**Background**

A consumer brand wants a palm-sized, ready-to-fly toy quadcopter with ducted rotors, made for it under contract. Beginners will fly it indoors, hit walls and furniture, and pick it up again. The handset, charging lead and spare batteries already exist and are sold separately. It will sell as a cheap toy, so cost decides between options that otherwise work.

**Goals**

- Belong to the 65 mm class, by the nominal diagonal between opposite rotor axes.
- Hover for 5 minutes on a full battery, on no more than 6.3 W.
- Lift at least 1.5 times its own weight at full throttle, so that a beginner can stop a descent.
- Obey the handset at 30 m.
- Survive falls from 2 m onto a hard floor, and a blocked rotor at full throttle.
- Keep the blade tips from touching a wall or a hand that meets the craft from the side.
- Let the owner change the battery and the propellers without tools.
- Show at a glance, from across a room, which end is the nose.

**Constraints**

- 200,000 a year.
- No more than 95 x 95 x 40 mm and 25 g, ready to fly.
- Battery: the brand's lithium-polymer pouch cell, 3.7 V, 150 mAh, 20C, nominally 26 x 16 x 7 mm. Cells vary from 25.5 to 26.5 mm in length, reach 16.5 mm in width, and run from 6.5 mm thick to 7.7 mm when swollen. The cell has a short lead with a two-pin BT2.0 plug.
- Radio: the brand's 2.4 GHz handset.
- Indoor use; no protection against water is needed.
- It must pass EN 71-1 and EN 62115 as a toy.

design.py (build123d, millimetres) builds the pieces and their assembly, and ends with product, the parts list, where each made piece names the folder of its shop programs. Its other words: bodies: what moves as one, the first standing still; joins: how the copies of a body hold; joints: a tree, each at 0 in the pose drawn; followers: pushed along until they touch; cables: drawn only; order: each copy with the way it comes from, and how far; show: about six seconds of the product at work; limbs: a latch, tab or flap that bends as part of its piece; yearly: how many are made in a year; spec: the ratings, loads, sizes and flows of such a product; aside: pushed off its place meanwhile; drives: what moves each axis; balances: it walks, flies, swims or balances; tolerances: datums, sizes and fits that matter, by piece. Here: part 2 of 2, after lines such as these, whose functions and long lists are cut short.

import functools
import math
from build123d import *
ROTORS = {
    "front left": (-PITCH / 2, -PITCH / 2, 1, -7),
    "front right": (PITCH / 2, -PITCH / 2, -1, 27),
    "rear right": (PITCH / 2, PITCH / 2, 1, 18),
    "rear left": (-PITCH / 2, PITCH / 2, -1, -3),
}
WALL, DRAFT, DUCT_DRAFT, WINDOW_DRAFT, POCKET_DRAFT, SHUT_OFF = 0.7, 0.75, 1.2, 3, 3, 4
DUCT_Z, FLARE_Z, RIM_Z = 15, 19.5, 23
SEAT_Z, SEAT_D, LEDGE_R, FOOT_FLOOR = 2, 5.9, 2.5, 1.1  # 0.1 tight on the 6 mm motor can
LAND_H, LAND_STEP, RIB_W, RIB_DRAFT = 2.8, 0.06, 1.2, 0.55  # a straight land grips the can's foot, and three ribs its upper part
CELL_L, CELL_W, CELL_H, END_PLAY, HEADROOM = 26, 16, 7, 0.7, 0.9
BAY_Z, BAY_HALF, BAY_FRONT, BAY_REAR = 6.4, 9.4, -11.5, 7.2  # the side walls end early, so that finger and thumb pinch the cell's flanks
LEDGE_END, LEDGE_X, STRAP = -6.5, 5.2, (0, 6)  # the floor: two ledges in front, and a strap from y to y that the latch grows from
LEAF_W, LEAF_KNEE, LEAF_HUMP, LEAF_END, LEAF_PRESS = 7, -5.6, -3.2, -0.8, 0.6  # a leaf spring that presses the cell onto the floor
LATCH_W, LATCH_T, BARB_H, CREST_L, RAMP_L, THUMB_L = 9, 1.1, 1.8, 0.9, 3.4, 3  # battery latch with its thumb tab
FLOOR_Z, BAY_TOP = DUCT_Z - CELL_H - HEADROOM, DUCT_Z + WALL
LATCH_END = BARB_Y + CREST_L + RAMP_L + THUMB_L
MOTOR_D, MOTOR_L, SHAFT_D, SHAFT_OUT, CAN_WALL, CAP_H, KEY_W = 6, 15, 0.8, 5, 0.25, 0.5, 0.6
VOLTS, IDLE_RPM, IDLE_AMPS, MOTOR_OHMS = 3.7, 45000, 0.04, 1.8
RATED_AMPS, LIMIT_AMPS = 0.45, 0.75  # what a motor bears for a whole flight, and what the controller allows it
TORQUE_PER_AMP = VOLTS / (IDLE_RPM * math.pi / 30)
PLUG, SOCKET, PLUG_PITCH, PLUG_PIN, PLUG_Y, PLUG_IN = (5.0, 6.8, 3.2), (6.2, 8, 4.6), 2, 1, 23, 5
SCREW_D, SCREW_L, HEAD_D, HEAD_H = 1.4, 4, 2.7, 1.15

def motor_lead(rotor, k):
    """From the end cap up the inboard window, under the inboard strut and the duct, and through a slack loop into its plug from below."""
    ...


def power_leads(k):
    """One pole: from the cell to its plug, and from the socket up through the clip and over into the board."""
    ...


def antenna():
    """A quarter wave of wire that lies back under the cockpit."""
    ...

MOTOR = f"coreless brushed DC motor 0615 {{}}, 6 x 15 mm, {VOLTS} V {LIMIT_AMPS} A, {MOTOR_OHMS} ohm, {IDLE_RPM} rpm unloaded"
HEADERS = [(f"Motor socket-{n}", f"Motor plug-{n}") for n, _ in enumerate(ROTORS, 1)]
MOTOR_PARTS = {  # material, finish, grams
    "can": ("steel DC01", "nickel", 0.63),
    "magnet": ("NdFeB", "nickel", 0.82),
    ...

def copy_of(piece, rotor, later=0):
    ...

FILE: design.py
def motor_copies(rotor):
    return [copy_of(f"Motor {part}", rotor) for part in MOTOR_PARTS] + [copy_of("Motor bush", rotor, 2)]


def turns(front_left, front_right, rear_right, rear_left):
    """Where the rotors stand after so many turns, each its own way round."""
    return {f"{name} rotor": 360 * n * ROTORS[name][2] for name, n in zip(ROTORS, (front_left, front_right, rear_right, rear_left))}


product = {
    "name": "Mini ducted quadcopter drone (toy)",
    "yearly": 200000,
    "pieces": {
        "Frame": {"folder": "frame", "material": "PP", "finish": "black plastic"},
        "Canopy": {"folder": "canopy", "material": "ABS", "finish": "#e0222a paint"},
        "Propeller CCW": {"folder": "propeller_ccw", "material": "PA6", "finish": "#f5403f plastic"},
        "Propeller CW": {"folder": "propeller_cw", "material": "PA6", "finish": "#f5403f plastic"},
        "Control board": {"folder": "control_board", "material": "FR4", "finish": "green"},
        **{f"Motor {part} {hand}": {"bought": MOTOR.format(hand), "material": material, "finish": finish or cap, "grams": grams}
           for hand, cap in (("CCW", "white plastic"), ("CW", "black plastic")) for part, (material, finish, grams) in MOTOR_PARTS.items()},
        "Board screw": {"bought": f"TAPPING {SCREW_D}x{SCREW_L}"},
        "Motor socket": {"bought": "PicoBlade 1.25 mm two-pin board socket 53047-0210, keyed", "material": "PA6", "finish": "white plastic", "grams": 0.06},
        "Motor plug": {"bought": "PicoBlade 1.25 mm two-pin plug 51021-0200, keyed, crimped on the motor's leads", "material": "PA6", "finish": "white plastic", "grams": 0.03},
        "Battery": {"bought": "LiPo pouch cell 3.7 V 0.15 Ah 20C (40C in bursts), 26 x 16 x 7 mm, with protection circuit", "finish": "aluminium", "grams": 4.2},
        "Battery plug": {"bought": "BT2.0 two-pin plug, keyed, 9 A", "material": "PA6", "finish": "white plastic", "grams": 0.2},
        "Power socket": {"bought": "BT2.0 two-pin cable socket, keyed, 9 A", "material": "PA6", "finish": "white plastic", "grams": 0.25},
    },
    "bodies": {"frame": ["Frame-1"], **{name: [copy_of(piece, name) for piece in ("Motor shaft", "Motor winding", "Propeller")] for name in ROTORS}},
    "joins": [
        *[[copy_of("Motor can", name), "Frame-1", "press"] for name in ROTORS],
        *[[copy_of("Motor shaft", name), copy_of("Propeller", name), "press"] for name in ROTORS],
        ["Canopy-1", "Frame-1", "snap"],
        ["Battery-1", "Frame-1", "snap"],
        *[[socket, "Control board-1", "solder"] for socket, _ in HEADERS],
        # plugged in by hand, and held by the friction of their contacts
        *[[plug, socket, "press"] for socket, plug in HEADERS],
        ["Battery plug-1", "Power socket-1", "press"],
    ],
    "joints": [{"name": f"{name} rotor", "type": "hinge", "on": "frame", "moves": name, "at": [x, y, SEAT_Z + MOTOR_L], "axis": [0, 0, 1]} for name, (x, y, _, _) in ROTORS.items()],
    # The motor gives 0.79 mN m an ampere; speed is the unloaded one. Under its propeller it hovers at 21000 rpm, 0.28 mN m and 0.4 A, which takes 2.4 V.
    # At 3.7 V it reaches 29000 rpm on 0.72 A, and thrust is 1.9 times the weight; on a cell that has sagged to 3.2 V under that load, 1.5 times.
    "drives": [{"joint": f"{name} rotor", "by": [copy_of("Motor can", name), copy_of("Motor winding", name)], "speed": IDLE_RPM * 6,
                "rated": round(TORQUE_PER_AMP * (RATED_AMPS - IDLE_AMPS), 5), "peak": round(TORQUE_PER_AMP * (LIMIT_AMPS - IDLE_AMPS), 5)} for name in ROTORS],
    # Both are moulded with the frame: the latch goes down to let the cell out, and the leaf's own spring keeps it on the cell
    "limbs": [
        {"name": "battery latch", "of": "Frame-1", "box": [[-LATCH_W / 2 - 0.1, STRAP[1], FLOOR_Z - LATCH_T - 0.1], [LATCH_W / 2 + 0.1, LATCH_END + 0.1, FLOOR_Z + BARB_H + 0.1]],
         "at": [0, STRAP[1], FLOOR_Z - LATCH_T / 2], "axis": [-1, 0, 0], "range": [0, 13]},
        {"name": "battery leaf", "of": "Frame-1", "box": [[-LEAF_W / 2 - 0.1, BAY_FRONT, FLOOR_Z + CELL_H - LEAF_PRESS - 0.1], [LEAF_W / 2 + 0.1, LEAF_END + 0.1, BAY_TOP + 0.1]],
         "at": [0, BAY_FRONT, DUCT_Z + WALL / 2], "axis": [1, 0, 0], "range": [0, 10]},
    ],
    "followers": [{"joint": "battery leaf", "between": ["battery leaf", "Battery-1"], "toward": -1}],
    "balances": True,
    # Rails: VBAT, 3.7 V (4.2 full) from the cell (3 A, 6 A in bursts) through the 9 A plug, which is the switch and the hard stop, the red and black leads to J1, and shunt R15;
    #   1.6 A in hover, 2.9 A at full throttle. +3V0, 3.0 V and 40 mA from regulator U4, for controller U1, inertial sensor U2, radio U3 and current amplifier U5.
    # A starting or blocked motor would draw 2.1 A, so U1 reads the shunt and cuts the duty to hold each to 0.75 A and the cell to 3 A. It stops all four when
    #   the current stays above what the throttle asks for 0.3 s. Without that limit the cell's own resistance holds four to 6 A, which plug, leads and copper bear.
    # Motors, each between VBAT and its 5.7 A low-side MOSFET, on a plug that takes 1.5 A with two AWG 32 leads: front left Q1 and J2 (white, black), front right Q2 and J3 (red, blue),
    #   rear right Q3 and J4 (white, black), rear left Q4 and J5 (red, blue). Lights D5 and D6 hang on VBAT. The antenna wire stands in J6. There are no brakes or encoders.
    "cables": [*[motor_lead(name, k) for name in ROTORS for k in (0, 1)], *power_leads(0), *power_leads(1), antenna()],
    "order": [
        # on the bench the board gets its sockets, its antenna and its power lead, and is tested; nothing is soldered in the frame
        {"group": "board", "steps": [{"put": ["Control board-1"]}, {"put": [socket for socket, _ in HEADERS], "from": [0, 0, -1], "travel": 10}]},
        {"put": ["Frame-1"]},
        # each motor's plug goes down the sleeve ahead of it, and out through the inboard window
        *[{"put": motor_copies(name), "from": [0, 0, 1], "travel": 25} for name in ROTORS],
        {"put": ["@board"], "from": [0, 0, 1], "travel": 15},
        {"put": [f"Board screw-{n}" for n in (1, 2, 3, 4)], "from": [0, 0, 1], "travel": 10},
        {"put": [plug for _, plug in HEADERS], "from": [0, 0, -1], "travel": 20},
        # the power lead is laid back over the rear web and pushed into its clip
        {"put": ["Power socket-1"], "from": [0, 1, 0], "travel": 25},
        {"put": ["Canopy-1"], "from": [0, 0, 1], "travel": 15},
        {"put": [copy_of("Propeller", name) for name in ROTORS], "from": [0, 0, 1], "travel": 15},
        # the socket swings aside on its lead while the cell goes in, and the plug comes on the cell's lead
        {"put": ["Battery-1"], "from": [0, 1, 0], "travel": 58, "aside": {"Power socket-1": [0, 0, -8]}},
        {"put": ["Battery plug-1"], "path": [[0, -PLUG_IN - 0.5, 0], [7, 0, 0], [0, 30, 0]]},
    ],
    "show": [
        {"light": True, "seconds": 0.5},
        {"move": turns(1, 1, 1, 1), "seconds": 1, "steady": True},
        {"move": turns(4, 4, 4, 4), "seconds": 1, "steady": True},
        {"move": turns(6, 6, 8, 8), "seconds": 1, "steady": True},
        {"move": turns(10, 8, 10, 12), "seconds": 1, "steady": True},
        {"move": turns(14, 10, 14, 14), "seconds": 1, "steady": True},
        {"move": turns(15, 11, 15, 15), "seconds": 1, "steady": True},
    ],
    # The seats' band holds for their ribs too, and the propellers' bores are gauged to 0.70 to 0.76 within their ribs
    "tolerances": {"Frame": {"features": [{"at": [x, y, SEAT_Z + LAND_H / 2], "d": SEAT_D, "size": [-0.04, 0.04]} for x, y, _, _ in ROTORS.values()]}},
    "spec": {"size": [85, 85, 35], "grams": 21, "volts": VOLTS, "watts": 6.3, "run_hours": 0.083, "rpm": IDLE_RPM},
}
